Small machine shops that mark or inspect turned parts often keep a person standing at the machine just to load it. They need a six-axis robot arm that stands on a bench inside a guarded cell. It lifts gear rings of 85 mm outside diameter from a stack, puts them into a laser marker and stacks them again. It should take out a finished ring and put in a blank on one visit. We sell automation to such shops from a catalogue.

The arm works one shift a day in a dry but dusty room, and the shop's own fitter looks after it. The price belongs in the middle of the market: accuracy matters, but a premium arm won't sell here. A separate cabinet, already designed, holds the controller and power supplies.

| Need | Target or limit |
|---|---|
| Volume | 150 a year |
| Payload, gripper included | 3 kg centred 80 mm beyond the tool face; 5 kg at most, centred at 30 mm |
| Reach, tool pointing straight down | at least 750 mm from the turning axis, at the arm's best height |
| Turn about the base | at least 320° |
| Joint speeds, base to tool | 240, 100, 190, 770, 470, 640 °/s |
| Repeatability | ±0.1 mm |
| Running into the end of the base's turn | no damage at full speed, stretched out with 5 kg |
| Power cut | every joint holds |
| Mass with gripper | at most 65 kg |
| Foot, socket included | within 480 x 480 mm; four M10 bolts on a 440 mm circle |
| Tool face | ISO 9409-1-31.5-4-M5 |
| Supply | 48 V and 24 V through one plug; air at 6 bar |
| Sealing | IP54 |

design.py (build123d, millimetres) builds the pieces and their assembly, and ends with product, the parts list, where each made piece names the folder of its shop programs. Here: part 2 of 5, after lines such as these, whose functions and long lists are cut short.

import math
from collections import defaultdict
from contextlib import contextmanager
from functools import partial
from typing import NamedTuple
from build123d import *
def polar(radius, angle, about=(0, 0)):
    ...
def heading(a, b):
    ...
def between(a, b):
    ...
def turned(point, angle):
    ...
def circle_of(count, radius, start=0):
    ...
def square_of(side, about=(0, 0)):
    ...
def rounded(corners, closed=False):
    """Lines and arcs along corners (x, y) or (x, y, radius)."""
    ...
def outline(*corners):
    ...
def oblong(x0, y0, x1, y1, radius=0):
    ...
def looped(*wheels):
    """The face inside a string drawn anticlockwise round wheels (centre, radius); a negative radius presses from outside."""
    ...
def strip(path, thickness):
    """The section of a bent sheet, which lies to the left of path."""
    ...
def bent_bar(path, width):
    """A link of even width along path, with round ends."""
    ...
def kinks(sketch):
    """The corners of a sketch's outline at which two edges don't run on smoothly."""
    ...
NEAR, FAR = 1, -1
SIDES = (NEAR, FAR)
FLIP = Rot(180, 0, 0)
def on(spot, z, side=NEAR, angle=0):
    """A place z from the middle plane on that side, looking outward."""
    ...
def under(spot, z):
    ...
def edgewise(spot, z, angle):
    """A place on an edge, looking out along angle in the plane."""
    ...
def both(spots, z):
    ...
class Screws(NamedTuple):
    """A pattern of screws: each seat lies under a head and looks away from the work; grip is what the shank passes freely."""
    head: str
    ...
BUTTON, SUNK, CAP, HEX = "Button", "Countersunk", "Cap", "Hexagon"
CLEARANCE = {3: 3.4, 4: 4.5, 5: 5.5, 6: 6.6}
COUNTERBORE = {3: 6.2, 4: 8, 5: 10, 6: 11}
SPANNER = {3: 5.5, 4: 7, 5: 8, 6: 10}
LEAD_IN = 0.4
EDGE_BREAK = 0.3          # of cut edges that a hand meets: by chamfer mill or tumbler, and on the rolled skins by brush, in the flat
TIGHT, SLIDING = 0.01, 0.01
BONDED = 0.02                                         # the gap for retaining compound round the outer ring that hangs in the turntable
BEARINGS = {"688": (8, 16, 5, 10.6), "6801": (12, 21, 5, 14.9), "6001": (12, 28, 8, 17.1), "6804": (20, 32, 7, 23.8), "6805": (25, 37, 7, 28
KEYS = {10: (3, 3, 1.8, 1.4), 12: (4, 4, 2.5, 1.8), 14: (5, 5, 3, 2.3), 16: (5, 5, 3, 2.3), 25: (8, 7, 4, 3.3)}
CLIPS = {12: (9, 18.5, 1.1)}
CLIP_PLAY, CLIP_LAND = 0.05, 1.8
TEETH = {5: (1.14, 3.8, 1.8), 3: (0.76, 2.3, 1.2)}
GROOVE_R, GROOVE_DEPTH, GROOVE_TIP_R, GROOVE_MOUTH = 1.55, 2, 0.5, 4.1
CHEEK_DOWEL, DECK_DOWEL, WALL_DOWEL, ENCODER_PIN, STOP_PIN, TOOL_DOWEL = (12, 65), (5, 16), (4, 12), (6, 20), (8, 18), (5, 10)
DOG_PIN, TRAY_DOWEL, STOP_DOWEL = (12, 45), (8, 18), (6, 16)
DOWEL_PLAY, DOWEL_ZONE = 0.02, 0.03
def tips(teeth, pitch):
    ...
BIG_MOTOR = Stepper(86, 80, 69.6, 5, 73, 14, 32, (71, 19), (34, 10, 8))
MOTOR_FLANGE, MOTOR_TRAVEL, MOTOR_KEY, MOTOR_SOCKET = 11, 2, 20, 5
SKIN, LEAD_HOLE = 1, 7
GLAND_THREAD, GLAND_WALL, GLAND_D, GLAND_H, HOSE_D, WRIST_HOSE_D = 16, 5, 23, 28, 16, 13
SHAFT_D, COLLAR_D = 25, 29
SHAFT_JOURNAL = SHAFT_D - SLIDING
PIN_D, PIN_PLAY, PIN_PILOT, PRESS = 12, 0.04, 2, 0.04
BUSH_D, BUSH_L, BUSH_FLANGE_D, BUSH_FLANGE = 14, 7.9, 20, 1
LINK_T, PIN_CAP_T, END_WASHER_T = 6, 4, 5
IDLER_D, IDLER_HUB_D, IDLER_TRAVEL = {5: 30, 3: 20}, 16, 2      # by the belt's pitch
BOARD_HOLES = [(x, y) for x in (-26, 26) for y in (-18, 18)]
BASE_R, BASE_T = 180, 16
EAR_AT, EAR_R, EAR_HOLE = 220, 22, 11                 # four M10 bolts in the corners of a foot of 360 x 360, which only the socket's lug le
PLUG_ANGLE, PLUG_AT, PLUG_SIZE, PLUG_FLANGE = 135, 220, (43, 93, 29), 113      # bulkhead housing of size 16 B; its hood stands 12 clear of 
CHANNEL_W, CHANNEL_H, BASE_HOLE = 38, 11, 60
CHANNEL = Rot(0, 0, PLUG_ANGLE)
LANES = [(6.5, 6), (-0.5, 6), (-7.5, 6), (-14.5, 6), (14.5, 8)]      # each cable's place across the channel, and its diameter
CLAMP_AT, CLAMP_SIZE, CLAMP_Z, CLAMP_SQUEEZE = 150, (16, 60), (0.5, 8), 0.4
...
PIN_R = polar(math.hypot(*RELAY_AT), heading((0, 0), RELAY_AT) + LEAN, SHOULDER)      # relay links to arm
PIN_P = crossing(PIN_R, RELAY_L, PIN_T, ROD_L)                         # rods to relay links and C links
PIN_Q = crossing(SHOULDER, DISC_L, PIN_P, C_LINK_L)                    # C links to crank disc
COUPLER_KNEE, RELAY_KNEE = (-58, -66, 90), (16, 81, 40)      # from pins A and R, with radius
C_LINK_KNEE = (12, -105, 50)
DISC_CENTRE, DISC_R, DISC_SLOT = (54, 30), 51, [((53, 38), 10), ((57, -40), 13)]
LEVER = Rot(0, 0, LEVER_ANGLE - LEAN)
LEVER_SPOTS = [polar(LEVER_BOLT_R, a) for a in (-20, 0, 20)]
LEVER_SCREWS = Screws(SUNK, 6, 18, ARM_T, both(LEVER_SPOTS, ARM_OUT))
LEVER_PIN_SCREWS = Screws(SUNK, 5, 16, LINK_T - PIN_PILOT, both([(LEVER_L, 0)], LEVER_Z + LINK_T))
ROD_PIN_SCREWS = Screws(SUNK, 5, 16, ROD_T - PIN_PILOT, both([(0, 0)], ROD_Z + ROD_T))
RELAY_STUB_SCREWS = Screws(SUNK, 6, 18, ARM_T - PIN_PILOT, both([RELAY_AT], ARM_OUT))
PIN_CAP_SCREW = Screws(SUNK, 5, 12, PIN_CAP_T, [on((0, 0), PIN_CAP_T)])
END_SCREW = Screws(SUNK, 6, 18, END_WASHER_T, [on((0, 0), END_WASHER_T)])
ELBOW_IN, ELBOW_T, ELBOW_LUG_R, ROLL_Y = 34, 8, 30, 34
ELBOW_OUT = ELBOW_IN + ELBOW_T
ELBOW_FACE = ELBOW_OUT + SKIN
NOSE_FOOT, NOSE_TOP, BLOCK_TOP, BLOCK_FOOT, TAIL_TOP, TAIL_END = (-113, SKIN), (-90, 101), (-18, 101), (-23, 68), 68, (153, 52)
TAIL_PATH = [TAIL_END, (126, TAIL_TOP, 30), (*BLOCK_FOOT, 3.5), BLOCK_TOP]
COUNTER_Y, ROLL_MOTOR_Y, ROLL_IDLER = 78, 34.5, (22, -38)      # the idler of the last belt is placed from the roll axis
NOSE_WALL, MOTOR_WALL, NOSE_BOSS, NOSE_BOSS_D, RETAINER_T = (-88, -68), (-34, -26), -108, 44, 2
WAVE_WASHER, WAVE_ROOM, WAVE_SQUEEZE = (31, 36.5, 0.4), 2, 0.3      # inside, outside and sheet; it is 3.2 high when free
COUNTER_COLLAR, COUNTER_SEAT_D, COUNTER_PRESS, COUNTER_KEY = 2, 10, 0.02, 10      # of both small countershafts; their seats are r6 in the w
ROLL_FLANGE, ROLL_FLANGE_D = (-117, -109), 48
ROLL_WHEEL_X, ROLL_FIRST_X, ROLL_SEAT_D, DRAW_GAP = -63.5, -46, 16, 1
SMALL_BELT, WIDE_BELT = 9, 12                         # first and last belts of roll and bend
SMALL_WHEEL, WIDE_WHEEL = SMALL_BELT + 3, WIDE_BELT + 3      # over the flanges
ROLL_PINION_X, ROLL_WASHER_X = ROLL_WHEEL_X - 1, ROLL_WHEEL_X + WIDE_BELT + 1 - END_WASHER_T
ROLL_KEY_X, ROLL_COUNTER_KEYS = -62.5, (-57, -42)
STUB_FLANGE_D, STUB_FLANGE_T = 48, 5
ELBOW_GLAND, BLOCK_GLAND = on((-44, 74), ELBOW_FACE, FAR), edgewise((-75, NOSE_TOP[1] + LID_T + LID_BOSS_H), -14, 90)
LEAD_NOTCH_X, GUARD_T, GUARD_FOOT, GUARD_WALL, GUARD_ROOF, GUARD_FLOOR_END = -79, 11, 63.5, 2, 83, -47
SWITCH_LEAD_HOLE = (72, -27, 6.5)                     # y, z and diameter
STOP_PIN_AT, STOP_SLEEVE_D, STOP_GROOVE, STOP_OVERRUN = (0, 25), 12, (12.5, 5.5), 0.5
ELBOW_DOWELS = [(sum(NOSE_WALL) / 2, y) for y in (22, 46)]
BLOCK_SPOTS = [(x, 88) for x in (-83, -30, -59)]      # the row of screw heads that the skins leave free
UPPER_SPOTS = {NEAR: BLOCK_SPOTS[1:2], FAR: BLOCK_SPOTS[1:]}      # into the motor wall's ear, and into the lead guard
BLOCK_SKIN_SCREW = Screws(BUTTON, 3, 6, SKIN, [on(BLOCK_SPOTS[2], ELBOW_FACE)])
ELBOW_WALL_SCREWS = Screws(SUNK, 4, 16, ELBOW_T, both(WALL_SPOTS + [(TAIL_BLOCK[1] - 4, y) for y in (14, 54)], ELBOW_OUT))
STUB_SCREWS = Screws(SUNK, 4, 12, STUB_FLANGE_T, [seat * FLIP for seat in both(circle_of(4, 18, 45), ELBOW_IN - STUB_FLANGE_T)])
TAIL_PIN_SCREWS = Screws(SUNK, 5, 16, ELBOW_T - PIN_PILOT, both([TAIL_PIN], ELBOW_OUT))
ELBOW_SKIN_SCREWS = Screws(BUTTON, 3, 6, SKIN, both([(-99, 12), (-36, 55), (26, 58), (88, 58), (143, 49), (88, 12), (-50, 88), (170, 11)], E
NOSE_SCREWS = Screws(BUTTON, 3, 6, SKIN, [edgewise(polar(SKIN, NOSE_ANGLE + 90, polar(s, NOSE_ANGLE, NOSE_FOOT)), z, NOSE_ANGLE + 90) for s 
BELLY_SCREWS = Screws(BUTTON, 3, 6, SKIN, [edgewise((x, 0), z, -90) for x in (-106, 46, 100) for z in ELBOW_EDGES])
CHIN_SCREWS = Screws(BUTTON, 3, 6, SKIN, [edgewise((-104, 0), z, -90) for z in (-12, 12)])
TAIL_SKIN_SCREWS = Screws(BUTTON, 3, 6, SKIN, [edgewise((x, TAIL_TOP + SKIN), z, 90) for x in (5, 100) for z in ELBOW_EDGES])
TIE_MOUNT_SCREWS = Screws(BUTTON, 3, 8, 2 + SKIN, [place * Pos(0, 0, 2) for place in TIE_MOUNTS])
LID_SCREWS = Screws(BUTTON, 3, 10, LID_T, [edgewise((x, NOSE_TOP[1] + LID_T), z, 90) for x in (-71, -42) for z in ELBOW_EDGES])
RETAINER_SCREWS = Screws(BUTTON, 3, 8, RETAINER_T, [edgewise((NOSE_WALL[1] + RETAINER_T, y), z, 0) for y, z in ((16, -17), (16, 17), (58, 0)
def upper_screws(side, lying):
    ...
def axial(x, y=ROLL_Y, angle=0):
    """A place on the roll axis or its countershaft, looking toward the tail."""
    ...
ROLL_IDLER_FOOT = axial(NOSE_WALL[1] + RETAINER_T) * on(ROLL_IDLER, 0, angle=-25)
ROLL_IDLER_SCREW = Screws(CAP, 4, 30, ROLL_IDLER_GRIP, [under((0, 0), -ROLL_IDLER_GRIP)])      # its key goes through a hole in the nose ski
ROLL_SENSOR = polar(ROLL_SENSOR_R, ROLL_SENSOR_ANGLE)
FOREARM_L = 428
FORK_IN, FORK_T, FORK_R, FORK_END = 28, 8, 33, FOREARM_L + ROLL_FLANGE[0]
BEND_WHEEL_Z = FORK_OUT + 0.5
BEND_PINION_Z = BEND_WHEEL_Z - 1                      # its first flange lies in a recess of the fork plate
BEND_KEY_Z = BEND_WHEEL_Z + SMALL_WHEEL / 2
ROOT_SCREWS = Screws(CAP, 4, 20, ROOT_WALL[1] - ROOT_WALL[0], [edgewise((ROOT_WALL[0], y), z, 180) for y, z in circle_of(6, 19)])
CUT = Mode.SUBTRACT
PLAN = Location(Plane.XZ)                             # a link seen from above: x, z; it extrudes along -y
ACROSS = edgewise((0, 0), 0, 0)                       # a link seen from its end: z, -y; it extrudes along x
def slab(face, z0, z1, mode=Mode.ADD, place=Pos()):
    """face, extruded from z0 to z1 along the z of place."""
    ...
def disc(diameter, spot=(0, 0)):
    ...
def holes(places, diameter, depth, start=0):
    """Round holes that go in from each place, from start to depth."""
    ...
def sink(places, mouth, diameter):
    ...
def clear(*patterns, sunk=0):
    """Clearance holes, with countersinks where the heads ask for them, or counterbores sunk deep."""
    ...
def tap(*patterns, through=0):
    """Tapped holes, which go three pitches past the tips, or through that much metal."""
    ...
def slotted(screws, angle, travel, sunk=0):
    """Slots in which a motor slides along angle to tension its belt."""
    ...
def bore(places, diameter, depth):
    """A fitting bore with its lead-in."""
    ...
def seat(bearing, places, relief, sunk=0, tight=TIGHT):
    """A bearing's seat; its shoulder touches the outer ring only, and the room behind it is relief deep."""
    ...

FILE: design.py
def wall_dowels(spots, z, plate=False, play=0):
    """Reamed holes for the dowels between walls and their side plates, which meet at z."""
    bore([under(spot, z) for spot in spots] if plate else both(spots, z), WALL_DOWEL[0] + play, WALL_DOWEL[1] / 2 + 0.2 * plate)


def break_edges(skin, path, size):
    """Chamfers the outline of a rolled skin's outer face, which lies on path."""
    line = Wire(rounded(path))
    on_path = lambda face: all(line.distance_to((*tuple(edge @ t)[:2], 0)) < 1e-3 for edge in face.edges() for t in (0, 0.5))
    edges = [edge for face in skin.faces().filter_by(on_path) for edge in face.outer_wire().edges()]
    if size:
        chamfer([edge for edge in edges if sum(edge.is_same(other) for other in edges) == 1], size)


def spindle(*steps, bore_d=0):
    """A turned piece from steps (diameter, z from, z to), with a lead-in at each end."""
    points = [(d / 2, z) for d, z0, z1 in steps for z in (z0, z1)]
    (r0, z0), (r1, z1) = points[0], points[-1]
    points = [(bore_d / 2, z0), (r0 - LEAD_IN, z0), (r0, z0 + LEAD_IN), *points[1:-1], (r1, z1 - LEAD_IN), (r1 - LEAD_IN, z1), (bore_d / 2, z1)]
    revolve(Plane.XZ * outline(*points), Axis.Z)


def key_on(shaft, z, length, mode, over=0):
    """A key, or its seat, on the +x side of a shaft."""
    width, height, depth, _ = KEYS[shaft]
    ends = [((z + way * (length - width) / 2, 0), width / 2) for way in (-1, 1)]
    slab(looped(*ends), shaft / 2 - depth, shaft / 2 - depth + height + over, mode, ACROSS)


def keyed_bore(shaft, z0, z1):
    width, _, _, depth = KEYS[shaft]
    slab(disc(shaft), z0, z1, CUT)
    slab(oblong(0, -width / 2, shaft / 2 + depth, width / 2), z0, z1, CUT)


def toothed(teeth, pitch):
    with BuildSketch() as rim:
        Circle(tips(teeth, pitch))
        with PolarLocations(tips(teeth, pitch), teeth):
            Circle(TEETH[pitch][1] / 2, mode=CUT)
    return rim.sketch


def hexagon(flats):
    return outline(*circle_of(6, flats / math.sqrt(3)))


def other_hand(piece):
    return mirror(piece, Plane.XY)


# ---------------------------------------------------------------- pieces of the base

def make_base_plate():
    ears = circle_of(4, EAR_AT)
    lug, (length, width) = Pos(PLUG_AT, 0), CLAMP_SIZE
    with BuildSketch() as foot:
        Circle(BASE_R)
        for ear in ears:
            add(looped((ear, EAR_R), ((0, 0), 3 * EAR_R)))
        add(CHANNEL * lug * oblong(-60, -PLUG_FLANGE / 2 - 2, PLUG_SIZE[0] / 2 + 2, PLUG_FLANGE / 2 + 2, 6))
        fillet(kinks(foot), 12)
    with BuildPart() as plate:
        extrude(foot.sketch, BASE_T)
        holes([on(ear, BASE_T) for ear in ears], EAR_HOLE, BASE_T)
        bore([on((0, 0), BASE_T)], SLEW_SEAT, BASE_T - SLEW_Z)
        holes([on((0, 0), SLEW_Z)], SLEW_SPLIT + 4, 1)
        slab(disc(BASE_HOLE), 0, BASE_T, CUT)
        # the cables' channel, the bed of their clamp, and the window into the plug housing
        slab(oblong(0, -CHANNEL_W / 2, PLUG_AT - 6, CHANNEL_W / 2), 0, CHANNEL_H, CUT, CHANNEL)
        slab(Pos(CLAMP_AT, 0) * oblong(-length / 2 - 0.2, -width / 2 - 5, length / 2 + 0.2, width / 2 + 5, 5), 0, CLAMP_Z[1], CUT, CHANNEL)
        slab(lug * oblong(-17, -42, 17, 42, 6), 0, BASE_T, CUT, CHANNEL)
        clear(RING_POST_SCREWS, STOP_SCREWS.moved(TURN_STOP))
        bore([TURN_STOP * on(spot, BASE_T) for spot in STOP_DOWELS], STOP_DOWEL[0] + DOWEL_PLAY, STOP_DOWEL[1] / 2 + 0.5)
        tap(SLEW_OUTER_SCREWS, through=SLEW_Z)
        tap(PLUG_SCREWS.moved(PLUG))
        tap(CLAMP_SCREWS.moved(CHANNEL), through=BASE_T - CLAMP_Z[1])
    return plate.part


def make_cable_clamp():
    """Presses the five cables against the roof of their channel."""
    length, width = CLAMP_SIZE
    with BuildPart() as clamp:
        slab(Pos(CLAMP_AT, 0) * oblong(-length / 2, -width / 2, length / 2, width / 2), *CLAMP_Z)
        for lane, diameter in LANES:
            holes([edgewise((CLAMP_AT + length / 2, lane), CHANNEL_H - diameter / 2 + CLAMP_SQUEEZE, 0)], diameter, length)
        clear(CLAMP_SCREWS)
    return clamp.part


def make_ring_post():
    depth, width, height = RING_POST_SIZE
    with BuildPart() as post:
        slab(oblong(RING_R - RING_T - depth, -width / 2, RING_R, width / 2), BASE_T, BASE_T + height)
        slab(disc(2 * (RING_R - RING_T)), BASE_T, BASE_T + height, Mode.INTERSECT)
        tap(RING_POST_SCREW, RING_SCREW)
    return post.part


def make_turn_stop():
    outer, top = RING_R - RING_T, BASE_T + RING_POST_SIZE[2]
    with BuildPart() as stop:
        slab(oblong(0, -STOP_W / 2, RING_R, STOP_W / 2), BASE_T, top)
        slab(oblong(0, -STOP_T / 2, RING_R, STOP_T / 2), top, STOP_TOP)
        slab(disc(2 * outer), BASE_T, STOP_TOP, Mode.INTERSECT)
        slab(disc(2 * (outer - RING_POST_SIZE[0])), BASE_T, STOP_TOP, CUT)
        bore([under(spot, BASE_T) for spot in STOP_DOWELS], STOP_DOWEL[0], STOP_DOWEL[1] / 2)
        tap(STOP_SCREWS, RING_SCREWS.only(0, -1).moved(TURN_STOP.inverse()))
    return stop.part


def make_turn_dog():
    low, high = TRAY_FLOOR + DOG_PLAY, TABLE_Z - DOG_PLAY
    finger = [(DOG_END - 4, DOG_W / 2), (DOG_END, DOG_W / 2), (DOG_END + 5, DOG_FINGER_W / 2, 6), (FINGER_REACH, DOG_FINGER_W / 2, 1)]
    with BuildSketch() as lever:
        add(disc(DOG_HUB_D, (DOG_AT, 0)))
        add(oblong(DOG_AT, -DOG_W / 2, DOG_END, DOG_W / 2))
        fillet([v for v in kinks(lever) if v.X < DOG_END - 1], 6)
    with BuildPart() as dog:
        slab(lever.sketch, low, high)
        slab(outline(*[(x, -y, *radius) for x, y, *radius in finger], *finger[::-1]), *DOG_FINGER_Z)
        bore([on((DOG_AT, 0), high)], DOG_PIN[0], high - low)
    return dog.part


def make_buffer_tray():
    """Holds the dog's pin and the two pads against the turntable; below its ears it passes inside the ring posts."""
    back, ear_z = DOG_AT - DOG_HUB_D / 2, TABLE_Z - TRAY_EAR_T
    half = [(back, DOG_HUB_D / 2, 10), (TRAY_DOWELS[0][0] - 10, TRAY_W / 2, 6), (RING_R, TRAY_W / 2)]
    with BuildSketch() as body:
        add(outline(*[(x, -y, *radius) for x, y, *radius in half], *half[::-1]))
        Circle(TRAY_R, mode=Mode.INTERSECT)
    with BuildSketch() as ears:
        add(body.sketch)
        for x, y in TRAY_SPOTS:
            add(looped(((x, y), 7), ((x - 12, math.copysign(TRAY_W / 2 - 7, y)), 7)))
        fillet(kinks(ears), 12)
    with BuildPart() as tray:
        slab(body.sketch, TRAY_Z, ear_z)
        slab(ears.sketch, ear_z, TABLE_Z)
        slab(oblong(0, -TRAY_ROOM, RING_R, TRAY_ROOM), TRAY_FLOOR, TABLE_Z, CUT)
        bore([on((DOG_AT, 0), TRAY_FLOOR)], DOG_PIN[0], TRAY_FLOOR - TRAY_Z)
        bore([on(spot, TABLE_Z) for spot in TRAY_DOWELS], TRAY_DOWEL[0], TRAY_DOWEL[1] - TRAY_DOWEL_DEPTH)
        tap(TRAY_SCREWS)
    return tray.part


def ring_half(side):
    with BuildPart() as half:
        revolve(Rot(0, 0, RING_SEAMS[side]) * (Plane.XZ * oblong(RING_R - RING_T, BASE_T, RING_R, RING_TOP)), Axis.Z, RING_SWEEP)
        holes(RING_SCREWS.side(side).seats + FLAG_SCREWS.side(side).seats, CLEARANCE[3], 2 * RING_T, start=-1)
    return half.part


def make_near_base_ring():
    return ring_half(NEAR)


def make_far_base_ring():
    return ring_half(FAR)


def base_wheel_rim(over=0):
    """The outline of its teeth, or the line that runs over outside it."""
    rim = tips(BASE_TEETH, 5)
    flare = math.degrees(math.asin(GROOVE_MOUTH / 2 / (rim - GROOVE_TIP_R)))
    groove = [(polar(rim - GROOVE_TIP_R, -flare), GROOVE_TIP_R), ((rim - GROOVE_DEPTH + GROOVE_R, 0), -GROOVE_R), (polar(rim - GROOVE_TIP_R, flare), GROOVE_TIP_R)]
    return looped(*[(turned(centre, 360 * k / BASE_TEETH), radius + over) for k in range(BASE_TEETH) for centre, radius in groove])


def make_base_wheel():
    """The fixed belt wheel of axis 1; it caps the slewing bearing's outer ring."""
    with BuildPart() as wheel:
        slab(base_wheel_rim(), BASE_WHEEL_Z, BASE_WHEEL_RIM)
        slab(disc(BASE_WHEEL_RECESS), BASE_WHEEL_TOP, BASE_WHEEL_RIM, CUT)
        bore([under((0, 0), BASE_WHEEL_Z)], SLEW_SEAT, SLEW_TOP - BASE_WHEEL_Z)
        slab(disc(SLEW_SPLIT + 6), BASE_WHEEL_Z, BASE_WHEEL_TOP, CUT)
        clear(SLEW_OUTER_SCREWS._replace(grip=BASE_WHEEL_TOP - SLEW_TOP))
    return wheel.part


def make_turntable_hub():
    with BuildPart() as hub:
        spindle((SLEW_BORE - 0.02, SLEW_TOP - HUB_PILOT, SLEW_TOP), (HUB_D, SLEW_TOP, TABLE_Z), (HUB_SPIGOT - 0.02, TABLE_Z, TABLE_Z + HUB_PILOT), bore_d=TABLE_HOLE)
        holes(SLEW_INNER_SCREWS.seats, CLEARANCE[5], SLEW_INNER_SCREWS.grip)
    return hub.part


def make_turntable():
    with BuildPart() as table:
        slab(disc(2 * TABLE_R), TABLE_TOP - TABLE_RIM, TABLE_TOP)
        slab(disc(2 * TABLE_REBATE), TABLE_Z, TABLE_TOP)
        slab(disc(TABLE_HOLE), TABLE_Z, TABLE_TOP, CUT)
        bore([under((0, 0), TABLE_Z)], HUB_SPIGOT, HUB_PILOT + 0.5)
        slab(looped((TURN_SHAFT, tips(TURN_TEETH, 5) + 5), (TURN_MOTOR, 22)), TABLE_Z, TURN_BEARING_Z, CUT)
        seat("6001", [under(TURN_SHAFT, TURN_BEARING_Z)], 0.5, tight=-BONDED)
        slab(disc(40, TURN_MOTOR), TABLE_Z, TABLE_TOP, CUT)      # the motor's pinion drops through it
        slotted(TURN_MOTOR_SCREWS, 0, MOTOR_TRAVEL)
        for screw_seat in TURN_MOTOR_SCREWS.seats:      # grooves that keep the nuts from turning
            groove = looped(*[((way * (MOTOR_TRAVEL + 2.5), 0), SPANNER[5] / 2 + 0.1) for way in (-1, 1)])
            slab(groove, -MOTOR_FLANGE - MOTOR_PLATE_T - TABLE_T, -TURN_MOTOR_SCREWS.grip, CUT, screw_seat)
        bore([under((DOG_AT, 0), TABLE_Z)], DOG_PIN[0] + DOWEL_PLAY, TRAY_Z + DOG_PIN[1] - TABLE_Z + 0.5)
        bore([under(spot, TABLE_Z) for spot in TRAY_DOWELS], TRAY_DOWEL[0] + DOWEL_PLAY, TRAY_DOWEL_DEPTH + 0.5)
        slab(disc(SENSOR_LEAD_HOLE, (SENSOR_LEAD_X, 0)), TABLE_Z, TABLE_TOP, CUT)
        clear(SLEW_INNER_SCREWS, BRIDGE_TOP_SCREWS, TRAY_SCREWS, WALL_FEET.moved(HOUSING))
        tap(RAIL_SCREWS, TABLE_CLAMP_SCREWS.moved(TABLE_CLAMP))
    return table.part


def make_motor_plate():
    half = BIG_MOTOR.frame / 2
    with BuildPart() as plate:
        slab(oblong(-half, -half, half, half, BIG_MOTOR.screw), 0, MOTOR_PLATE_T)
        bore([on((0, 0), MOTOR_PLATE_T)], BIG_MOTOR.pilot + 0.1, MOTOR_PLATE_T)
        holes([on(spot, MOTOR_PLATE_T) for spot in square_of(BIG_MOTOR.holes)], CLEARANCE[BIG_MOTOR.screw], MOTOR_PLATE_T)
    return plate.part


def make_table_clamp():
    """Presses the five cables against the turntable."""
    width, length, height = TABLE_CLAMP_SIZE
    with BuildPart() as clamp:
        slab(oblong(-width / 2, -length / 2, width / 2, length / 2, 2), 0, height)
        for lane, (_, diameter) in zip(TABLE_LANES, LANES):
            slab(oblong(lane - diameter / 2 - 0.25, -length, lane + diameter / 2 + 0.25, length), 0, diameter - CLAMP_SQUEEZE, CUT)
        clear(TABLE_CLAMP_SCREWS)
    return clamp.part


def make_bridge():
    """Carries the foot of axis 1's countershaft, the fixed guide roller, the rocker, and the lug for the rocker's set screw."""
    left, right, _ = BRIDGE_POSTS
    heel = tuple((ROCKER * Pos(JACK_AT - JACK_LUG_W / 2, JACK_LUG[1])).position)[:2]
    with BuildSketch() as plan:
        add(looped((left, 6.5), (right, 6.5), (heel, 6), (ROCKER_AT, ROCKER_W / 2 - 1), ((0, 0), -tips(BASE_TEETH, 5) - 3), (GUIDE_ROLLERS[0], 11)))
        add(ROCKER * outline((ROCKER_W / 2 - 0.5, -ROCKER_L), (ROCKER_L + 11.5, -ROCKER_L), (ROCKER_L + 11.5, JACK_LUG[0], 12), (ROCKER_W / 2 - 0.5, JACK_LUG[0], 4)), mode=CUT)
    with BuildPart() as bridge:
        slab(plan.sketch, BRIDGE_Z, BRIDGE_TOP)
        slab(ROCKER * oblong(JACK_AT - JACK_LUG_W / 2, JACK_LUG[0], JACK_AT + JACK_LUG_W / 2, JACK_LUG[1]), BRIDGE_TOP, JACK_LUG_TOP)
        holes([JACK], JACK_SCREW[0], JACK_LUG[1] - JACK_LUG[0])
        seat("6801", [on(TURN_SHAFT, BRIDGE_TOP)], 1, tight=0)
        clear(BRIDGE_SCREWS, ROLLER_SCREW.moved(on(GUIDE_ROLLERS[0], BRIDGE_TOP)))
    return bridge.part


def make_rocker():
    """Its hub stands on the bridge, and its foot, in the bridge's bay, carries the roller."""
    half, top = ROCKER_W / 2, TABLE_Z - DOG_PLAY
    with BuildPart() as rocker:
        slab(disc(ROCKER_W), BRIDGE_TOP, top)
        slab(outline((0, -half), (ROCKER_HUB, -half), (ROCKER_HUB, half), (0, half)), BRIDGE_TOP, JACK_LUG_TOP)
        slab(outline((half + 2, -half), (ROCKER_L + half, -half, half), (ROCKER_L + half, half, half), (half + 2, half)), BRIDGE_Z, BRIDGE_TOP)
        bore([on((0, 0), top)], BRIDGE_POST_D, top - BRIDGE_TOP)
        clear(ROLLER_SCREW.moved(on((ROCKER_L, 0), BRIDGE_TOP)))
    return rocker.part


def make_bridge_post():
    length = TABLE_Z - BRIDGE_TOP
    with BuildPart() as post:
        spindle((BRIDGE_POST_D - PIN_PLAY, 0, length))
        holes([under((0, 0), 0), on((0, 0), length)], 5, 13)
    return post.part


def make_sensor_rail():
    with BuildPart() as rail:
        slab(looped(((RAIL_X, -RAIL_Y), RAIL_W / 2), ((RAIL_X, RAIL_Y), RAIL_W / 2)), TABLE_Z - RAIL_T, TABLE_Z)
        clear(RAIL_SCREWS)
        holes([edgewise((RAIL_X + RAIL_W / 2, 0), SENSOR_Z, 0)], SENSOR_D, RAIL_W)
    return rail.part


# ---------------------------------------------------------------- pieces of the housing

def cheek_outline(foot):
    return outline((FRONT, foot), (REAR, foot), *CHEEK_BACK, CHEEK_FRONT)


def post_rebates(z0, z1):
    deep, shallow = (polar(5, heading(a, b), b) for a, b in (POST_BACK[::-1], POST_BACK))
    for frame, turn in zip(POST_FRAMES, POST_TURNS):
        corners = [(*shallow, 3.5), (*deep, 3.5), (8, deep[1], 3.5), (8, shallow[1], 3.5)]
        slab(frame * outline(*[(x, turn * y, radius) for x, y, radius in corners][::turn]), z0, z1, CUT)


def board_posts(place):
    return Screws(BUTTON, 3, 5, 0, [place * Pos(*spot) for spot in BOARD_HOLES])


def make_cross_wall():
    """The front wall; turned round it is the rear one."""
    with BuildPart() as wall:
        slab(oblong(FRONT, 0, FRONT + WALL_T, DECK_Z), -OUTER, OUTER)
        tap(WALL_FEET, DECK_SCREWS, OUTER_SCREWS.only(8, 9, 23, 24), FRONT_WRAP_SCREWS, board_posts(HOUSING_BOARD))
    return wall.part

def make_deck():
    x, z = TURN_MOTOR[0] - HOUSING_X, -TURN_MOTOR[1]
    with BuildPart() as deck:
        slab(oblong(FRONT, DECK_Z, REAR, DECK_TOP), -OUTER, OUTER)
        for side in SIDES:
            slab(oblong(FRONT, DECK_TOP - DECK_GROOVE, REAR, DECK_TOP), *sorted((side * (GAP - GROOVE_PLAY), side * (INNER_BACK + GROOVE_PLAY))), CUT)
        slab(looped(((x, z), BIG_MOTOR.encoder[0] / 2 + 5), ((x, z - 30), 10)), -DECK_Z - DECK_POCKET, -DECK_Z, CUT, PLAN)
        slab(oblong(HATCH[0], -HATCH_W / 2, HATCH[1], HATCH_W / 2, 15), -DECK_TOP, -DECK_Z, CUT, PLAN)
        holes(CHEEK_CABLE_HOLES, CHEEK_CABLE_D, DECK_TOP - DECK_Z)
        bore(DECK_DOWELS, DECK_DOWEL[0], DECK_DOWEL_DEPTH)
        clear(DECK_SCREWS, EARTH_SCREWS, CHEEK_FEET)
        tap(OUTER_SCREWS.only(12, 13, 14, 27, 28, 29), HATCH_SCREWS)
    return deck.part


def make_hatch_cover():
    half = HATCH_W / 2 + HATCH_LAP
    with BuildPart() as cover:
        slab(oblong(HATCH[0] - HATCH_LAP, -half, HATCH[1] + HATCH_LAP, half, 5), -DECK_TOP - SKIN, -DECK_TOP, place=PLAN)
        clear(HATCH_SCREWS)
    return cover.part


def inner_plate(side):
    """An inner cheek plate, lying on the near side."""
    with BuildPart() as plate:
        slab(cheek_outline(DECK_TOP - DECK_GROOVE), GAP, INNER_BACK)
        seat("6805", [under(axis, GAP) for axis in (SHOULDER, CRANK_AXIS)], CHEEK_T)
        seat("6001", [on(SECOND_AXIS, INNER_BACK)], 0.5, tight=0)
        seat("688", [on(FIRST_AXIS, INNER_BACK)], 1, tight=0)
        eccentric = last_idler(side, NEAR) * Pos(THROW, 0)
        bore([eccentric], ECCENTRIC_D, CHEEK_T)
        holes([eccentric * under((0, 0), -CHEEK_T)], ECCENTRIC_HEAD[0] + 0.5, ECCENTRIC_HEAD[1])
        post_rebates(INNER_BACK - POST_REBATE, INNER_BACK)
        bore([on(spot, INNER_BACK) for spot in CHEEK_DOWELS], CHEEK_DOWEL[0], CHEEK_DOWEL_DEPTH)
        bore([DECK_DOWELS[0] * FLIP], DECK_DOWEL[0], DECK_DOWEL[1] - DECK_DOWEL_DEPTH + 0.5)
        clear(INNER_POST_SCREWS.side(NEAR))
        tap(CHEEK_FEET.side(NEAR), GAP_SCREWS.side(NEAR))
        if side == NEAR:
            holes([on(ARM_SENSOR, INNER_BACK)], SENSOR_D, CHEEK_T)
    return plate.part


def make_near_inner_plate():
    return inner_plate(NEAR)


def make_far_inner_plate():
    return other_hand(inner_plate(FAR))


def outer_plate(side):
    """An outer cheek plate, lying on the near side."""
    belt_way = heading(MOTOR_AXIS, FIRST_AXIS)
    with BuildPart() as plate:
        slab(cheek_outline(0), OUTER, OUTER_FACE)
        seat("6805", [under(DRIVEN_AXIS[side], OUTER)], 1)
        seat("6001", [under(SECOND_AXIS, OUTER)], 0.5, tight=0)
        seat("6001", [under(FIRST_AXIS, OUTER)], CHEEK_T, tight=0)
        post_rebates(OUTER, OUTER + POST_REBATE)
        bore([under(spot, OUTER) for spot in CHEEK_DOWELS], CHEEK_DOWEL[0], CHEEK_DOWEL_DEPTH + 0.5)
        slab(looped(*[(polar(way * MOTOR_TRAVEL, belt_way, MOTOR_AXIS), BIG_MOTOR.pilot / 2 + 0.2) for way in (-1, 1)]), OUTER, OUTER + 2.5, CUT)
        slab(disc(54, MOTOR_AXIS), OUTER, OUTER_FACE, CUT)
        slab(outline((-90, 22, 12), (-10, 22, 12), (-10, 66, 12), (-40, 66, 8), (-40, 98, 12), (-90, 98, 12)), OUTER, OUTER_FACE, CUT)      # hand hole
        slotted(MOTOR_SCREWS.side(NEAR), belt_way, MOTOR_TRAVEL, sunk=CHEEK_T - MOTOR_SCREWS.grip)
        slotted(IDLER_SCREW.moved(second_idler(NEAR)), 0, 2 * IDLER_TRAVEL, sunk=CHEEK_T - IDLER_SCREW.grip)
        clear(OUTER_SCREWS.side(NEAR))
        tap(SIDE_SKIN_SCREWS.side(NEAR), COVER_SCREWS.side(NEAR))
        if side == FAR:      # its mirror image has the clips' screws on their other hand
            tap(*[CABLE_CLIP_SCREW.moved(place * Rot(0, 0, 180)) for place in cable_clips(NEAR)])
    return plate.part


def make_near_outer_plate():
    return outer_plate(NEAR)


def make_far_outer_plate():
    return other_hand(outer_plate(FAR))


def make_cheek_post():
    deep, shallow = POST_BACK
    with BuildPart() as post:
        slab(outline(shallow, deep, (0, deep[1]), (0, shallow[1])), -POST_L / 2, POST_L / 2)
        holes([on(POST_SCREW, POST_L / 2, side) for side in SIDES], 4, 13.5)
        holes([edgewise((0, 0), row - POST_MIDDLE, 0) for row in POST_ROWS], 3, -deep[0])
    return post.part


def make_eccentric():
    """The idler's axis is z; a pin spanner turns it, and the idler's screw clamps the inner plate between its head and the idler's foot."""
    (head, thickness), (spigot, depth) = ECCENTRIC_HEAD, IDLER_SPIGOT
    with BuildPart() as eccentric:
        slab(disc(head, (THROW, 0)), -CHEEK_T, thickness - CHEEK_T)
        slab(disc(ECCENTRIC_D - 0.03, (THROW, 0)), -CHEEK_T, -0.3)
        holes([on((0, 0), -0.3)], spigot, depth)
        holes([under((THROW, y), -CHEEK_T) for y in (-10, 10)], 2.5, 2.5)
        clear(ECCENTRIC_SCREW)
    return eccentric.part


def make_side_skin():
    """It lies under the first belt, and leaves the screws of the motor and of the second belt's idler free."""
    with BuildPart() as skin:
        slab(cheek_outline(0), OUTER_FACE, SIDE_FACE)
        slab(looped(*zip((FIRST_AXIS, MOTOR_AXIS), SKIN_ROOM)), OUTER_FACE, SIDE_FACE, CUT)
        holes([on(spot, SIDE_FACE) for spot in square_of(BIG_MOTOR.holes, MOTOR_AXIS)], 9, SKIN)
        slab(looped(*[(polar(way * 2 * IDLER_TRAVEL, SECOND_IDLER_ANGLE + 90, SECOND_IDLER), COUNTERBORE[6] / 2) for way in (-1, 1)]), OUTER_FACE, SIDE_FACE, CUT)
        clear(SIDE_SKIN_SCREWS.side(NEAR), COVER_SCREWS.side(NEAR))
    return skin.part


def wrap(path, screws, edge):
    """A skin over the cheeks' edges, cut away over the gap."""
    with BuildPart() as skin:
        slab(strip(path, SKIN), -SIDE_FACE, SIDE_FACE)
        slab(oblong(2 * FRONT, DECK_TOP, 2 * REAR, 2 * TOP), -GAP, GAP, CUT)
        break_edges(skin, path, edge)
        clear(screws)
    return skin.part


def make_rear_wrap(edge=EDGE_BREAK):
    with BuildPart() as skin:
        add(wrap(REAR_WRAP, REAR_WRAP_SCREWS, edge))
        holes([CHEEK_GLAND], GLAND_THREAD + 1, SKIN)
        holes([SERVICE], SERVICE_PORT, SKIN + 0.2, start=-0.2)
        clear(GLAND_PLATE_SCREWS.moved(CHEEK_GLAND), SERVICE_SCREWS.moved(SERVICE))
    return skin.part


def make_front_wrap(edge=EDGE_BREAK):
    return wrap(FRONT_WRAP, FRONT_WRAP_SCREWS, edge)


def make_cover_frame():
    with BuildPart() as frame:
        slab(outline(*COVER), SIDE_FACE, SIDE_FACE + COVER_T)
        slab(looped(*zip((FIRST_AXIS, MOTOR_AXIS), COVER_ROOM)), SIDE_FACE, SIDE_FACE + COVER_T, CUT)
        clear(COVER_SCREWS.side(NEAR))
    return frame.part


def make_cover_lid():
    top = SIDE_FACE + COVER_T + SKIN
    with BuildPart() as lid:
        slab(outline(*COVER), top - SKIN, top)
        holes([on(MOTOR_AXIS, top)], CAP_SPIGOT + 0.2, SKIN)
        clear(COVER_SCREWS.side(NEAR))
    return lid.part


def make_motor_cap():
    with BuildPart() as cap:
        spindle((CAP_SPIGOT, -SKIN, 0), (CAP_D, 0, CAP_H))
        holes([under((0, 0), -SKIN)], CAP_SPIGOT - 4, CAP_H - 2)
    return cap.part


def make_gland_plate():
    with BuildPart() as plate:
        slab(looped(((0, -GLAND_PLATE_EAR), 5), ((0, 0), 14), ((0, GLAND_PLATE_EAR), 5), ((0, 0), 14)), 0, GLAND_PLATE_T)
        holes([on((0, 0), GLAND_PLATE_T)], GLAND_THREAD, GLAND_PLATE_T)
        clear(GLAND_PLATE_SCREWS)
    return plate.part


def make_service_cover():
    half = SERVICE_W / 2
    with BuildPart() as cover:
        slab(oblong(-half, -half, half, half, 6), 0, SERVICE_H)
        holes([under((0, 0), 0)], 36, SERVICE_H - 3)
        clear(SERVICE_SCREWS)
    return cover.part


# ---------------------------------------------------------------- shafts and spacers

def clip_end(shaft, z, way):
    """The steps of a shaft's end with an E-clip, which bears at z and lies on the side of way."""
    groove, _, thickness = CLIPS[shaft]
    land = z + way * (thickness + CLIP_PLAY)
    return [(groove, *sorted((z, land))), (shaft, *sorted((land, land + way * CLIP_LAND)))][::way]


def keyed_shaft(diameter, steps, keys, end_screw=None):
    """steps as for spindle; keys: (middle, length); end_screw: the place of a tapped end."""
    with BuildPart() as shaft:
        spindle(*steps)
        for middle, length in keys:
            key_on(diameter, middle, length, CUT, over=5)
        if end_screw:
            tap(END_SCREW.moved(end_screw))
    return shaft.part


def belt_middle(belt):
    return belt[0] + belt[1] / 2


SECOND_KEY_Z, CRANK_KEY_Z, DISC_KEY_Z = belt_middle(SECOND_BELT) + SECOND_RECESS, CRANK_Z + 1 + CRANK_KEY / 2, DISC_T / 2 + DISC_HUB - CRANK_KEY / 2


def make_turn_shaft():
    collar = (TURN_PINION_Z + TURN_BELT_W + 3, TURN_WHEEL_Z + TURN_RECESS)
    return keyed_shaft(12, [(12 + TIGHT, BRIDGE_TOP - 5, collar[0]), (15, *collar), (12 + TIGHT, collar[1], TURN_BEARING_Z + 8)], [(z, 12) for z in TURN_KEYS])


def make_first_shaft():
    """It runs in both plates of its cheek; its thin tail passes the last belt."""
    collar = (SECOND_BELT[0] - 4, SECOND_BELT[0] - 1.5)
    steps = [(8 + TIGHT, INNER_BACK - 5, INNER_BACK), (FIRST_TAIL_D, INNER_BACK, collar[0]), (15, *collar), (12 + TIGHT, collar[1], OUTER + 8), (12, OUTER + 8, FIRST_END), *clip_end(12, FIRST_END, 1)]
    return keyed_shaft(12, steps, [(belt_middle(SECOND_BELT), 12), ((OUTER_FACE + FIRST_END) / 2, 12)])


def make_second_shaft():
    """Pinion and wheel are pressed on as well as keyed, as their torque reverses."""
    collar, hubs = (sum(LAST_BELT) + 1.5, SECOND_BELT[0] - 0.5 + SECOND_RECESS), SECOND_SEAT_D + PRESS
    steps = [(12 + TIGHT, INNER_BACK - 8, INNER_BACK), (hubs, INNER_BACK, collar[0]), (18, *collar), (hubs, collar[1], OUTER), (12 + TIGHT, OUTER, OUTER + 8)]
    return keyed_shaft(SECOND_SEAT_D, steps, [(belt_middle(LAST_BELT), LAST_PINION_KEY), (SECOND_KEY_Z, SECOND_KEY)])


def crank_shaft(end, keys):
    steps = [(SHAFT_D + PRESS, CRANK_Z + 0.2, CRANK_Z + CRANK_HUB), (COLLAR_D, CRANK_Z + CRANK_HUB, GAP), (SHAFT_JOURNAL, GAP, end)]
    return keyed_shaft(SHAFT_D, steps, [(CRANK_KEY_Z, CRANK_KEY), *keys], under((0, 0), CRANK_Z))


def make_crank_shaft():
    return crank_shaft(OUTER + 7, [(belt_middle(LAST_BELT), LAST_KEY)])


def make_crank_stub():
    return crank_shaft(GAP + 7, [])


def make_shoulder_shaft():
    """Carries the upper arm, and turns the elbow's crank disc."""
    hub = (-DISC_T / 2, DISC_T / 2 + DISC_HUB)
    steps = [(SHAFT_JOURNAL, -OUTER - 7, -ARM_OUT + 7), (COLLAR_D, -ARM_OUT + 7, hub[0]), (SHAFT_D + PRESS, *hub), (SHAFT_JOURNAL, hub[1], GAP + 7)]
    return keyed_shaft(SHAFT_D, steps, [(DISC_KEY_Z, CRANK_KEY), (-belt_middle(LAST_BELT), LAST_KEY)])


def make_roll_shaft():
    """The end screw draws wheel, inner rings and spacer against its collar; its steps end short of them."""
    step = NOSE_WALL[1] - DRAW_GAP
    steps = [(ROLL_FLANGE_D / 2 - 0.02, ROLL_FLANGE[0] - 3, ROLL_FLANGE[0]), (ROLL_FLANGE_D, *ROLL_FLANGE), (COLLAR_D, ROLL_FLANGE[1], NOSE_BOSS), (SHAFT_JOURNAL, NOSE_BOSS, step),
             (ROLL_SEAT_D - SLIDING, step, ROLL_WASHER_X - DRAW_GAP)]
    with BuildPart() as shaft:
        add(keyed_shaft(ROLL_SEAT_D, steps, [(ROLL_KEY_X, 10)], on((0, 0), ROLL_WASHER_X)))
        tap(ROOT_SCREWS.moved(axial(0).inverse() * Pos(-FOREARM_L, ROLL_Y)), through=ROLL_FLANGE[1] - ROLL_FLANGE[0])
    return shaft.part


def make_roll_countershaft():
    """Pinion and pulley are pressed on as well as keyed, as their torque reverses."""
    width = BEARINGS["6001"][2]
    collar = (NOSE_WALL[1] - width - COUNTER_COLLAR, NOSE_WALL[1] - width)
    steps = [(12 + TIGHT, collar[0] - width, collar[0]), (15, *collar), (12 + TIGHT, collar[1], ROLL_PINION_X), (COUNTER_SEAT_D + COUNTER_PRESS, ROLL_PINION_X, ROLL_FIRST_X + SMALL_BELT + 1)]
    return keyed_shaft(COUNTER_SEAT_D, steps, [(x, COUNTER_KEY) for x in ROLL_COUNTER_KEYS])


def make_bend_countershaft():
    """Pinion and pulley are pressed on as well as keyed, as their torque reverses."""
    end, hubs = BEND_WHEEL_Z + SMALL_WHEEL, COUNTER_SEAT_D + COUNTER_PRESS
    steps = [(hubs, -end, -BEND_PINION_Z), (12 + TIGHT, -BEND_PINION_Z, -FORK_IN), (14, -FORK_IN, FORK_IN), (12 + TIGHT, FORK_IN, BEND_PINION_Z), (hubs, BEND_PINION_Z, end)]
    return keyed_shaft(COUNTER_SEAT_D, steps, [(side * BEND_KEY_Z, COUNTER_KEY) for side in SIDES])


def sleeve(inside, outside, length):
    with BuildPart() as part:
        slab(disc(outside), 0, length)
        slab(disc(inside + 0.1), 0, length, CUT)
    return part.part


def make_disc_spacer():
    return sleeve(SHAFT_D, COLLAR_D, ARM_OUT - 7 - DISC_T / 2 - DISC_HUB)


def make_arm_spacer():
    return sleeve(SHAFT_D, COLLAR_D, GAP - ARM_OUT)


def make_inner_wheel_spacer():
    return sleeve(SHAFT_D, COLLAR_D, TAPER_BUSH_Z - GAP - 7)


def make_outer_wheel_spacer():
    return sleeve(SHAFT_D, COLLAR_D, OUTER - TAPER_BUSH_Z - TAPER_BUSH_L)


def make_elbow_spacer():
    return sleeve(SHAFT_D, COLLAR_D, ARM_OUT - ELBOW_OUT)


def make_roll_spacer():
    return sleeve(SHAFT_D, COLLAR_D, NOSE_WALL[1] - NOSE_BOSS - 2 * BEARINGS["6805"][2])


def washer(diameter, thickness, screw):
    with BuildPart() as part:
        spindle((diameter, 0, thickness))
        clear(screw)
    return part.part


def make_end_washer():
    return washer(COLLAR_D + 1, END_WASHER_T, END_SCREW)


def make_pin_cap():
    return washer(18, PIN_CAP_T, PIN_CAP_SCREW)


# ---------------------------------------------------------------- links and pins

def eyes(spots, z0, z1):
    """Seats for the flanged bushes, which go in from z0."""
    bore([under(spot, z0) for spot in spots], BUSH_D, z1 - z0)


def bent_link(start, knee, end, width):
    """A link with its first eye on the origin."""
    path = [(0, 0), knee, between(start, end)]
    with BuildPart() as link:
        slab(bent_bar(path, width), 0, LINK_T)
        eyes([path[0], path[-1]], 0, LINK_T)
        sink([on(path[k], LINK_T) for k in (0, -1)], BUSH_D + 2 * LEAD_IN, BUSH_D)
    return link.part


def make_near_coupler():
    path = [(0, 0), COUPLER_KNEE, between(PIN_A, PIN_B)]
    with BuildPart() as link:
        slab(bent_bar(path, COUPLER_W), COUPLER_Z, COUPLER_Z + LINK_T)
        seat("6801", [on(path[k], COUPLER_Z + LINK_T) for k in (0, -1)], LINK_T)
    return link.part


def make_far_coupler():
    return other_hand(make_near_coupler())


def make_relay_link():
    return bent_link(PIN_R, RELAY_KNEE, PIN_P, RELAY_W)


def make_c_link():
    return bent_link(PIN_P, C_LINK_KNEE, PIN_Q, C_LINK_W)


def make_rod():
    with BuildPart() as rod:
        slab(looped(((0, 0), ROD_W / 2), ((ROD_L, 0), ROD_W / 2)), ROD_Z, ROD_Z + ROD_T)
        eyes([(ROD_L, 0)], ROD_Z, ROD_Z + ROD_T)
        bore([under((0, 0), ROD_Z)], PIN_D, PIN_PILOT)
        clear(ROD_PIN_SCREWS.side(NEAR))
    return rod.part


def make_lever():
    blade = looped(((LEVER_L, 0), LEVER_TIP_R), ((108, 52), -30), (LEVER_SPOTS[2], 10), ((0, 0), -LEVER_ROOT), (LEVER_SPOTS[0], 10), ((108, -52), -30))
    with BuildPart() as lever:
        slab(blade, LEVER_Z, ARM_IN)
        slab(oblong(LEVER_BOLT_R + 14, -40, 2 * LEVER_L, 40), LEVER_Z + LINK_T, ARM_IN, CUT)
        bore([under((LEVER_L, 0), LEVER_Z)], PIN_D, PIN_PILOT)
        clear(LEVER_PIN_SCREWS.side(NEAR))
        tap(LEVER_SCREWS.side(NEAR), through=ARM_IN - LEVER_Z)
    return lever.part


def make_crank():
    with BuildPart() as crank:
        slab(looped((CRANK_HUB_AT, CRANK_HUB_R), ((CRANK_L, 0), CRANK_TIP_R)), CRANK_Z, CRANK_Z + CRANK_T)
        slab(disc(2 * CRANK_HUB_R - 1, CRANK_HUB_AT), CRANK_Z, CRANK_Z + CRANK_HUB)
        keyed_bore(SHAFT_D, CRANK_Z, CRANK_Z + CRANK_HUB)
        sink([on((0, 0), CRANK_Z + CRANK_HUB)], SHAFT_D + 2 * LEAD_IN, SHAFT_D)
        holes([on((CRANK_L, 0), CRANK_Z + CRANK_T)], CRANK_PIN_D, CRANK_T)
    return crank.part


def make_crank_disc():
    pin = between(SHOULDER, PIN_Q)
    with BuildSketch() as hook:
        add(looped(((0, 0), 25), (pin, 15), (DISC_CENTRE, DISC_R)))
        add(looped(*DISC_SLOT), mode=CUT)
        fillet(kinks(hook), 6)
    with BuildPart() as crank:
        slab(hook.sketch, -DISC_T / 2, DISC_T / 2)
        slab(disc(DISC_HUB_D), 0, DISC_T / 2 + DISC_HUB)
        keyed_bore(SHAFT_D, -DISC_T / 2, DISC_T / 2 + DISC_HUB)
        bore([on(pin, DISC_T / 2)], PIN_D, DISC_T)
    return crank.part


def pin(*steps):
    """A link pin from its middle outward in steps (diameter, to z), tapped at both ends."""
    rises = [(d, z0, z1) for (_, z0), (d, z1) in zip(steps, steps[1:])]
    with BuildPart() as part:
        spindle(*[(d, -z1, -z0) for d, z0, z1 in rises[::-1]], (steps[0][0], -steps[0][1], steps[0][1]), *rises)
        holes([on((0, 0), steps[-1][1], side) for side in SIDES], 5, min(15, steps[-1][1]))
    return part.part


JOURNAL = PIN_D - PIN_PLAY


def make_lever_pin():
    return pin((PIN_BODY_D, COUPLER_Z - 1), (CRANK_PIN_D, COUPLER_SEAT), (PIN_D + TIGHT, LEVER_Z - 0.5), (PIN_D - SLIDING, LEVER_Z + PIN_PILOT))


def make_relay_pin():
    return pin((JOURNAL, ROD_Z + PIN_PILOT))


def make_tail_pin():
    return pin((JOURNAL, ELBOW_IN + PIN_PILOT))


def make_disc_pin(stock=0):
    """stock: what is left on its diameters for grinding."""
    return pin((PIN_D + PRESS + stock, DISC_T / 2), (JOURNAL + stock, C_LINK_Z + LINK_T + 1))


def make_crank_pin():
    return pin((PIN_BODY_D, CRANK_Z), (CRANK_PIN_D + PRESS, COUPLER_SEAT), (PIN_D + TIGHT, COUPLER_Z + LINK_T + 1))


def make_relay_stub(stock=0):
    """stock: what is left on its journal for grinding."""
    foot = RELAY_Z - BUSH_FLANGE - 0.1
    with BuildPart() as stub:
        spindle((JOURNAL + stock, foot, RELAY_Z + LINK_T + 1), (BUSH_FLANGE_D, RELAY_Z + LINK_T + 1, ARM_IN), (JOURNAL, ARM_IN, ARM_IN + PIN_PILOT - 0.2))
        tap(PIN_CAP_SCREW.moved(under((0, 0), foot)), RELAY_STUB_SCREWS.side(NEAR).moved(Pos(*RELAY_AT).inverse()))
    return stub.part


def pin_sleeve(z):
    """Keeps two links apart, whose inner faces lie z from the middle."""
    return sleeve(PIN_D, BUSH_FLANGE_D - 2, 2 * (z - BUSH_FLANGE - 0.05))


def make_relay_sleeve():
    return pin_sleeve(C_LINK_Z)


def make_tail_sleeve():
    return pin_sleeve(ROD_Z)


def make_tail_spacer():
    return sleeve(PIN_D, BUSH_FLANGE_D - 2, ELBOW_IN - ROD_Z - ROD_T - 0.1)


# ---------------------------------------------------------------- pieces of the upper arm

def make_near_arm_plate():
    first, last = (heading((0, 0), STOP_PIN_AT) + PITCH_DOWN - LEAN + end + way * STOP_OVERRUN for end, way in zip(ELBOW_RANGE, (-1, 1)))
    with BuildSketch() as stops:
        SlotArc(Edge.make_circle(math.hypot(*STOP_PIN_AT), start_angle=first, end_angle=last), STOP_GROOVE[0])
    with BuildSketch() as shape:
        add(looped(((0, 0), ARM_FOOT_R), ((0, ARM_L), ARM_HEAD_R)))
        SlotArc(Edge.make_circle(SLOT_R, start_angle=SLOT_FROM, end_angle=SLOT_FROM + SLOT_SWEEP), LOBE_W)
        fillet(kinks(shape), 12)
        SlotArc(Edge.make_circle(SLOT_R, start_angle=SLOT_FROM, end_angle=SLOT_FROM + SLOT_SWEEP), SLOT_W, mode=CUT)
    with BuildPart() as plate:
        slab(shape.sketch, ARM_IN, ARM_OUT)
        seat("6805", [on((0, 0), ARM_OUT)], ARM_T)
        holes([on((0, ARM_L), ARM_OUT)], COLLAR_D + 4, ARM_T)
        slab(HEAD * stops.sketch, ARM_IN, ARM_IN + STOP_GROOVE[1], CUT)
        slab(oblong(WEB_X[0] - 0.05, WEB_FROM - 4, WEB_X[1] + 0.05, WEB_TO + 4, 3.5), ARM_IN, ARM_IN + WEB_GROOVE, CUT)
        holes([under(spot, ARM_IN) for spot in RELIEF_HOLES], 4.5, 3)
        slab(looped(*ARM_SLOT), ARM_IN, ARM_IN + 3, CUT)
        slab(Pos(ARM_LINE[0][0], ARM_IN) * outline((-ARM_LINE_DEPTH, 0), (ARM_LINE_DEPTH, 0), (0, ARM_LINE_DEPTH)), -ARM_LINE[1][1], -ARM_LINE[0][1], CUT, PLAN)
        bore([under(RELAY_AT, ARM_IN)], PIN_D, PIN_PILOT)
        holes([HEAD * on(ARM_CABLE_HOLE, ARM_OUT)], LEAD_HOLE, ARM_T)
        clear(WEB_SCREWS.side(NEAR), RELAY_STUB_SCREWS.side(NEAR), LEVER_SCREWS.side(NEAR).moved(LEVER))
        tap(ARM_SKIN_SCREWS.side(NEAR), ARM_FLAG_SCREW, HEAD_SCREWS.side(NEAR).moved(HEAD), through=ARM_T)
        tap(ARM_FRONT_SCREWS.side(NEAR))
    return plate.part


def make_far_arm_plate():
    return other_hand(make_near_arm_plate())


def make_arm_web():
    half, (top, opening) = ARM_IN + WEB_GROOVE, WEB_WINDOW
    shape = outline((-half, -WEB_TO), (half, -WEB_TO), (half, -WEB_FROM), (opening, -WEB_FROM), (opening, -top, 6), (-opening, -top, 6), (-opening, -WEB_FROM), (-half, -WEB_FROM))
    with BuildPart() as web:
        slab(shape, *WEB_X, place=ACROSS)
        tap(WEB_SCREWS, WEB_FACE_SCREW)
    return web.part

def make_arm_skin():
    top = ARM_L - HEAD_DROP - 0.5
    with BuildPart() as skin:
        slab(outline((-arm_edge(ARM_SKIN_FROM), ARM_SKIN_FROM), (arm_edge(ARM_SKIN_FROM), ARM_SKIN_FROM), (arm_edge(top), top), (-arm_edge(top), top)), ARM_OUT, ARM_OUT + SKIN)
        holes([on(spot, ARM_OUT + SKIN) for spot in WEB_SPOTS[1:]], 9, SKIN)
        clear(ARM_SKIN_SCREWS.side(NEAR))
    return skin.part


def make_arm_front():
    top = ARM_L - HEAD_DROP - 0.5
    with BuildPart() as skin:
        slab(strip([(-arm_edge(y), y) for y in (ARM_SKIN_FROM + 20, top)], SKIN), -ARM_OUT - SKIN, ARM_OUT + SKIN)
        clear(ARM_FRONT_SCREWS)
    return skin.part


def head_outline(drop=HEAD_DROP):
    half = arm_edge(ARM_L - drop + 8) - 8
    return looped(((0, 0), ARM_HEAD_R), ((-half, 8 - drop), 8), ((half, 8 - drop), 8))


def make_elbow_bearing_plate():
    with BuildPart() as plate:
        slab(head_outline(), ARM_OUT, ARM_OUT + HEAD_T)
        seat("6805", [under((0, 0), ARM_OUT)], HEAD_T)
        holes([on(ARM_CABLE_HOLE, ARM_OUT + HEAD_T)], LEAD_HOLE, HEAD_T)
        clear(HEAD_SCREWS.side(NEAR))
        tap(HEAD_SKIN_SCREWS, ARM_CAP_SCREWS, through=HEAD_T)
    return plate.part


def head_skin(z, drop, openings=()):
    with BuildPart() as skin:
        slab(head_outline(drop), z, z + SKIN)
        for spot, diameter in [*openings, *((spot, CLEARANCE[3]) for spot in HEAD_SPOTS)]:
            slab(disc(diameter, spot), z, z + SKIN, CUT)
    return skin.part


def make_elbow_bearing_skin():
    return head_skin(HEAD_FACE - SKIN, HEAD_DROP, [((0, 0), 33), *((spot, CLEARANCE[3]) for spot in circle_of(4, 22, 45))])


def make_encoder_skin():
    return head_skin(HEAD_FACE - SKIN, ENCODER_DROP, [((0, 0), 33), (ARM_CABLE_HOLE, LEAD_HOLE), *((spot, CLEARANCE[3]) for spot in circle_of(4, 22, 45))])


def make_encoder_lid():
    return head_skin(HEAD_FACE + ENCODER_BOX_T, ENCODER_DROP)


def make_encoder_frame():
    with BuildPart() as frame:
        slab(head_outline(ENCODER_DROP), HEAD_FACE, HEAD_FACE + ENCODER_BOX_T)
        slab(oblong(-23, 5 - ENCODER_DROP, 23, 24, 8), HEAD_FACE, HEAD_FACE + ENCODER_BOX_T, CUT)
        holes([on(spot, HEAD_FACE + ENCODER_BOX_T) for spot in HEAD_SPOTS], CLEARANCE[3], ENCODER_BOX_T)
    return frame.part


def round_cap(diameter, z, thickness, screws):
    with BuildPart() as cap:
        spindle((diameter, z, z + thickness))
        clear(screws)
    return cap.part


def make_elbow_cap():
    return round_cap(ARM_CAP_D, HEAD_FACE, ARM_CAP_T, ARM_CAP_SCREWS)


# ---------------------------------------------------------------- pieces of the elbow body

def elbow_outline():
    tip = TAIL_PIN[1] - SKIN
    with BuildSketch() as side:
        add(outline(NOSE_FOOT, (TAIL_PIN[0], SKIN), TAIL_PIN, *TAIL_PATH, NOSE_TOP))
        add(looped((TAIL_PIN, tip), (polar(8, heading(TAIL_END, TAIL_PATH[1]) + 90, polar(8, heading(TAIL_END, TAIL_PATH[1]), TAIL_END)), 8), ((130, 30), 10)))
        Circle(ELBOW_LUG_R)
        fillet([v for v in kinks(side) if abs(v.X) < 2 * ELBOW_LUG_R and v.Y < 2 * SKIN], 4)
    return side.sketch


def elbow_plate(side):
    """A side plate of the elbow body, lying on the near side."""
    with BuildPart() as plate:
        slab(elbow_outline(), ELBOW_IN, ELBOW_OUT)
        bore([under((0, 0), ELBOW_IN)], SHAFT_D, ELBOW_T)
        bore([under(TAIL_PIN, ELBOW_IN)], PIN_D, PIN_PILOT)
        bore([on(STOP_PIN_AT, ELBOW_OUT)], STOP_PIN[0], ELBOW_T)
        wall_dowels(ELBOW_DOWELS, ELBOW_IN, plate=True, play=DOWEL_PLAY)
        clear(ELBOW_WALL_SCREWS.side(NEAR), upper_screws(side, NEAR), TAIL_PIN_SCREWS.side(NEAR))
        tap(STUB_SCREWS.side(NEAR), ELBOW_SKIN_SCREWS.side(NEAR), through=ELBOW_T)
        tap(NOSE_SCREWS, BELLY_SCREWS, TAIL_SKIN_SCREWS, LID_SCREWS)
        if side == FAR:
            holes([on(tuple(ELBOW_GLAND.position)[:2], ELBOW_OUT)], GLAND_THREAD, ELBOW_T)
        else:
            tap(TIE_MOUNT_SCREWS)
            tap(BLOCK_SKIN_SCREW, through=ELBOW_T)
    return plate.part


def make_near_elbow_plate():
    return elbow_plate(NEAR)


def make_far_elbow_plate():
    return other_hand(elbow_plate(FAR))


def elbow_skin(side):
    with BuildPart() as skin:
        slab(elbow_outline(), ELBOW_OUT, ELBOW_FACE)
        holes([on((0, 0), ELBOW_FACE)], COLLAR_D + 2, SKIN)
        holes([on(spot, ELBOW_FACE) for spot in (BLOCK_SPOTS[0], *UPPER_SPOTS[side])], 7, SKIN)
        holes([on(TAIL_PIN, ELBOW_FACE)], 11.5, SKIN)
        holes([on(STOP_PIN_AT, ELBOW_FACE)], STOP_PIN[0] + 0.5, SKIN)
        clear(ELBOW_SKIN_SCREWS.side(NEAR))
        if side == FAR:
            holes([on(tuple(ELBOW_GLAND.position)[:2], ELBOW_FACE)], GLAND_THREAD + 1, SKIN)
        else:
            clear(BLOCK_SKIN_SCREW)
    return skin.part


def make_near_elbow_skin():
    return elbow_skin(NEAR)


def make_far_elbow_skin():
    return elbow_skin(FAR)


def make_elbow_stub():
    with BuildPart() as stub:
        spindle((STUB_FLANGE_D, ELBOW_IN - STUB_FLANGE_T, ELBOW_IN), (SHAFT_JOURNAL, ELBOW_IN, ARM_OUT + 7))
        bore([on((0, 0), ARM_OUT + 7)], ENCODER_PIN[0], ENCODER_PIN[1] / 2)      # for the joint encoder's pin
        clear(STUB_SCREWS.side(NEAR))
    return stub.part


def end_view(*corners):
    """An outline of corners (z, y) or (z, y, radius), to be extruded ACROSS."""
    return outline(*[(z, -y, *radius) for z, y, *radius in corners])


def make_nose_wall():
    (front, back), top, chin = NOSE_WALL, NOSE_TOP[1], ROLL_Y - SKIN - 3
    y, z, diameter = SWITCH_LEAD_HOLE
    notch = [(-ELBOW_IN - 5, GUARD_FOOT + GUARD_WALL), (-17, GUARD_FOOT + GUARD_WALL, 4), (-17, 87, 8), (-7, 95, 8), (-7, top + 5), (-ELBOW_IN - 5, top + 5)]
    with BuildPart() as wall:
        slab(oblong(front, SKIN, back, top), -ELBOW_IN, ELBOW_IN)
        slab(looped(((0, 0), NOSE_BOSS_D / 2), ((14, chin), 3), ((-14, chin), 3)), NOSE_BOSS, front, place=axial(0))
        seat("6805", [axial(NOSE_BOSS, angle=180)], 0, sunk=WAVE_ROOM, tight=0)
        seat("6805", [axial(back)], back - NOSE_BOSS)
        seat("6001", [axial(back, COUNTER_Y)], 0.5, sunk=BEARINGS["6001"][2] + COUNTER_COLLAR, tight=0)
        holes([axial(back, COUNTER_Y)], 14, back - front)      # for the punch that backs the countershaft while its pulley is pressed on
        slab(end_view(*notch), LEAD_NOTCH_X, back, CUT, ACROSS)
        holes([edgewise((front, y), z, 180)], diameter, LEAD_NOTCH_X - front)
        holes([axial(back) * Pos(*ROLL_SENSOR)], SENSOR_D, back - front)
        slotted(ROLL_IDLER_SCREW.moved(ROLL_IDLER_FOOT), 0, IDLER_TRAVEL)
        wall_dowels(ELBOW_DOWELS, ELBOW_IN)
        tap(ELBOW_WALL_SCREWS, RETAINER_SCREWS, CHIN_SCREWS)
    return wall.part
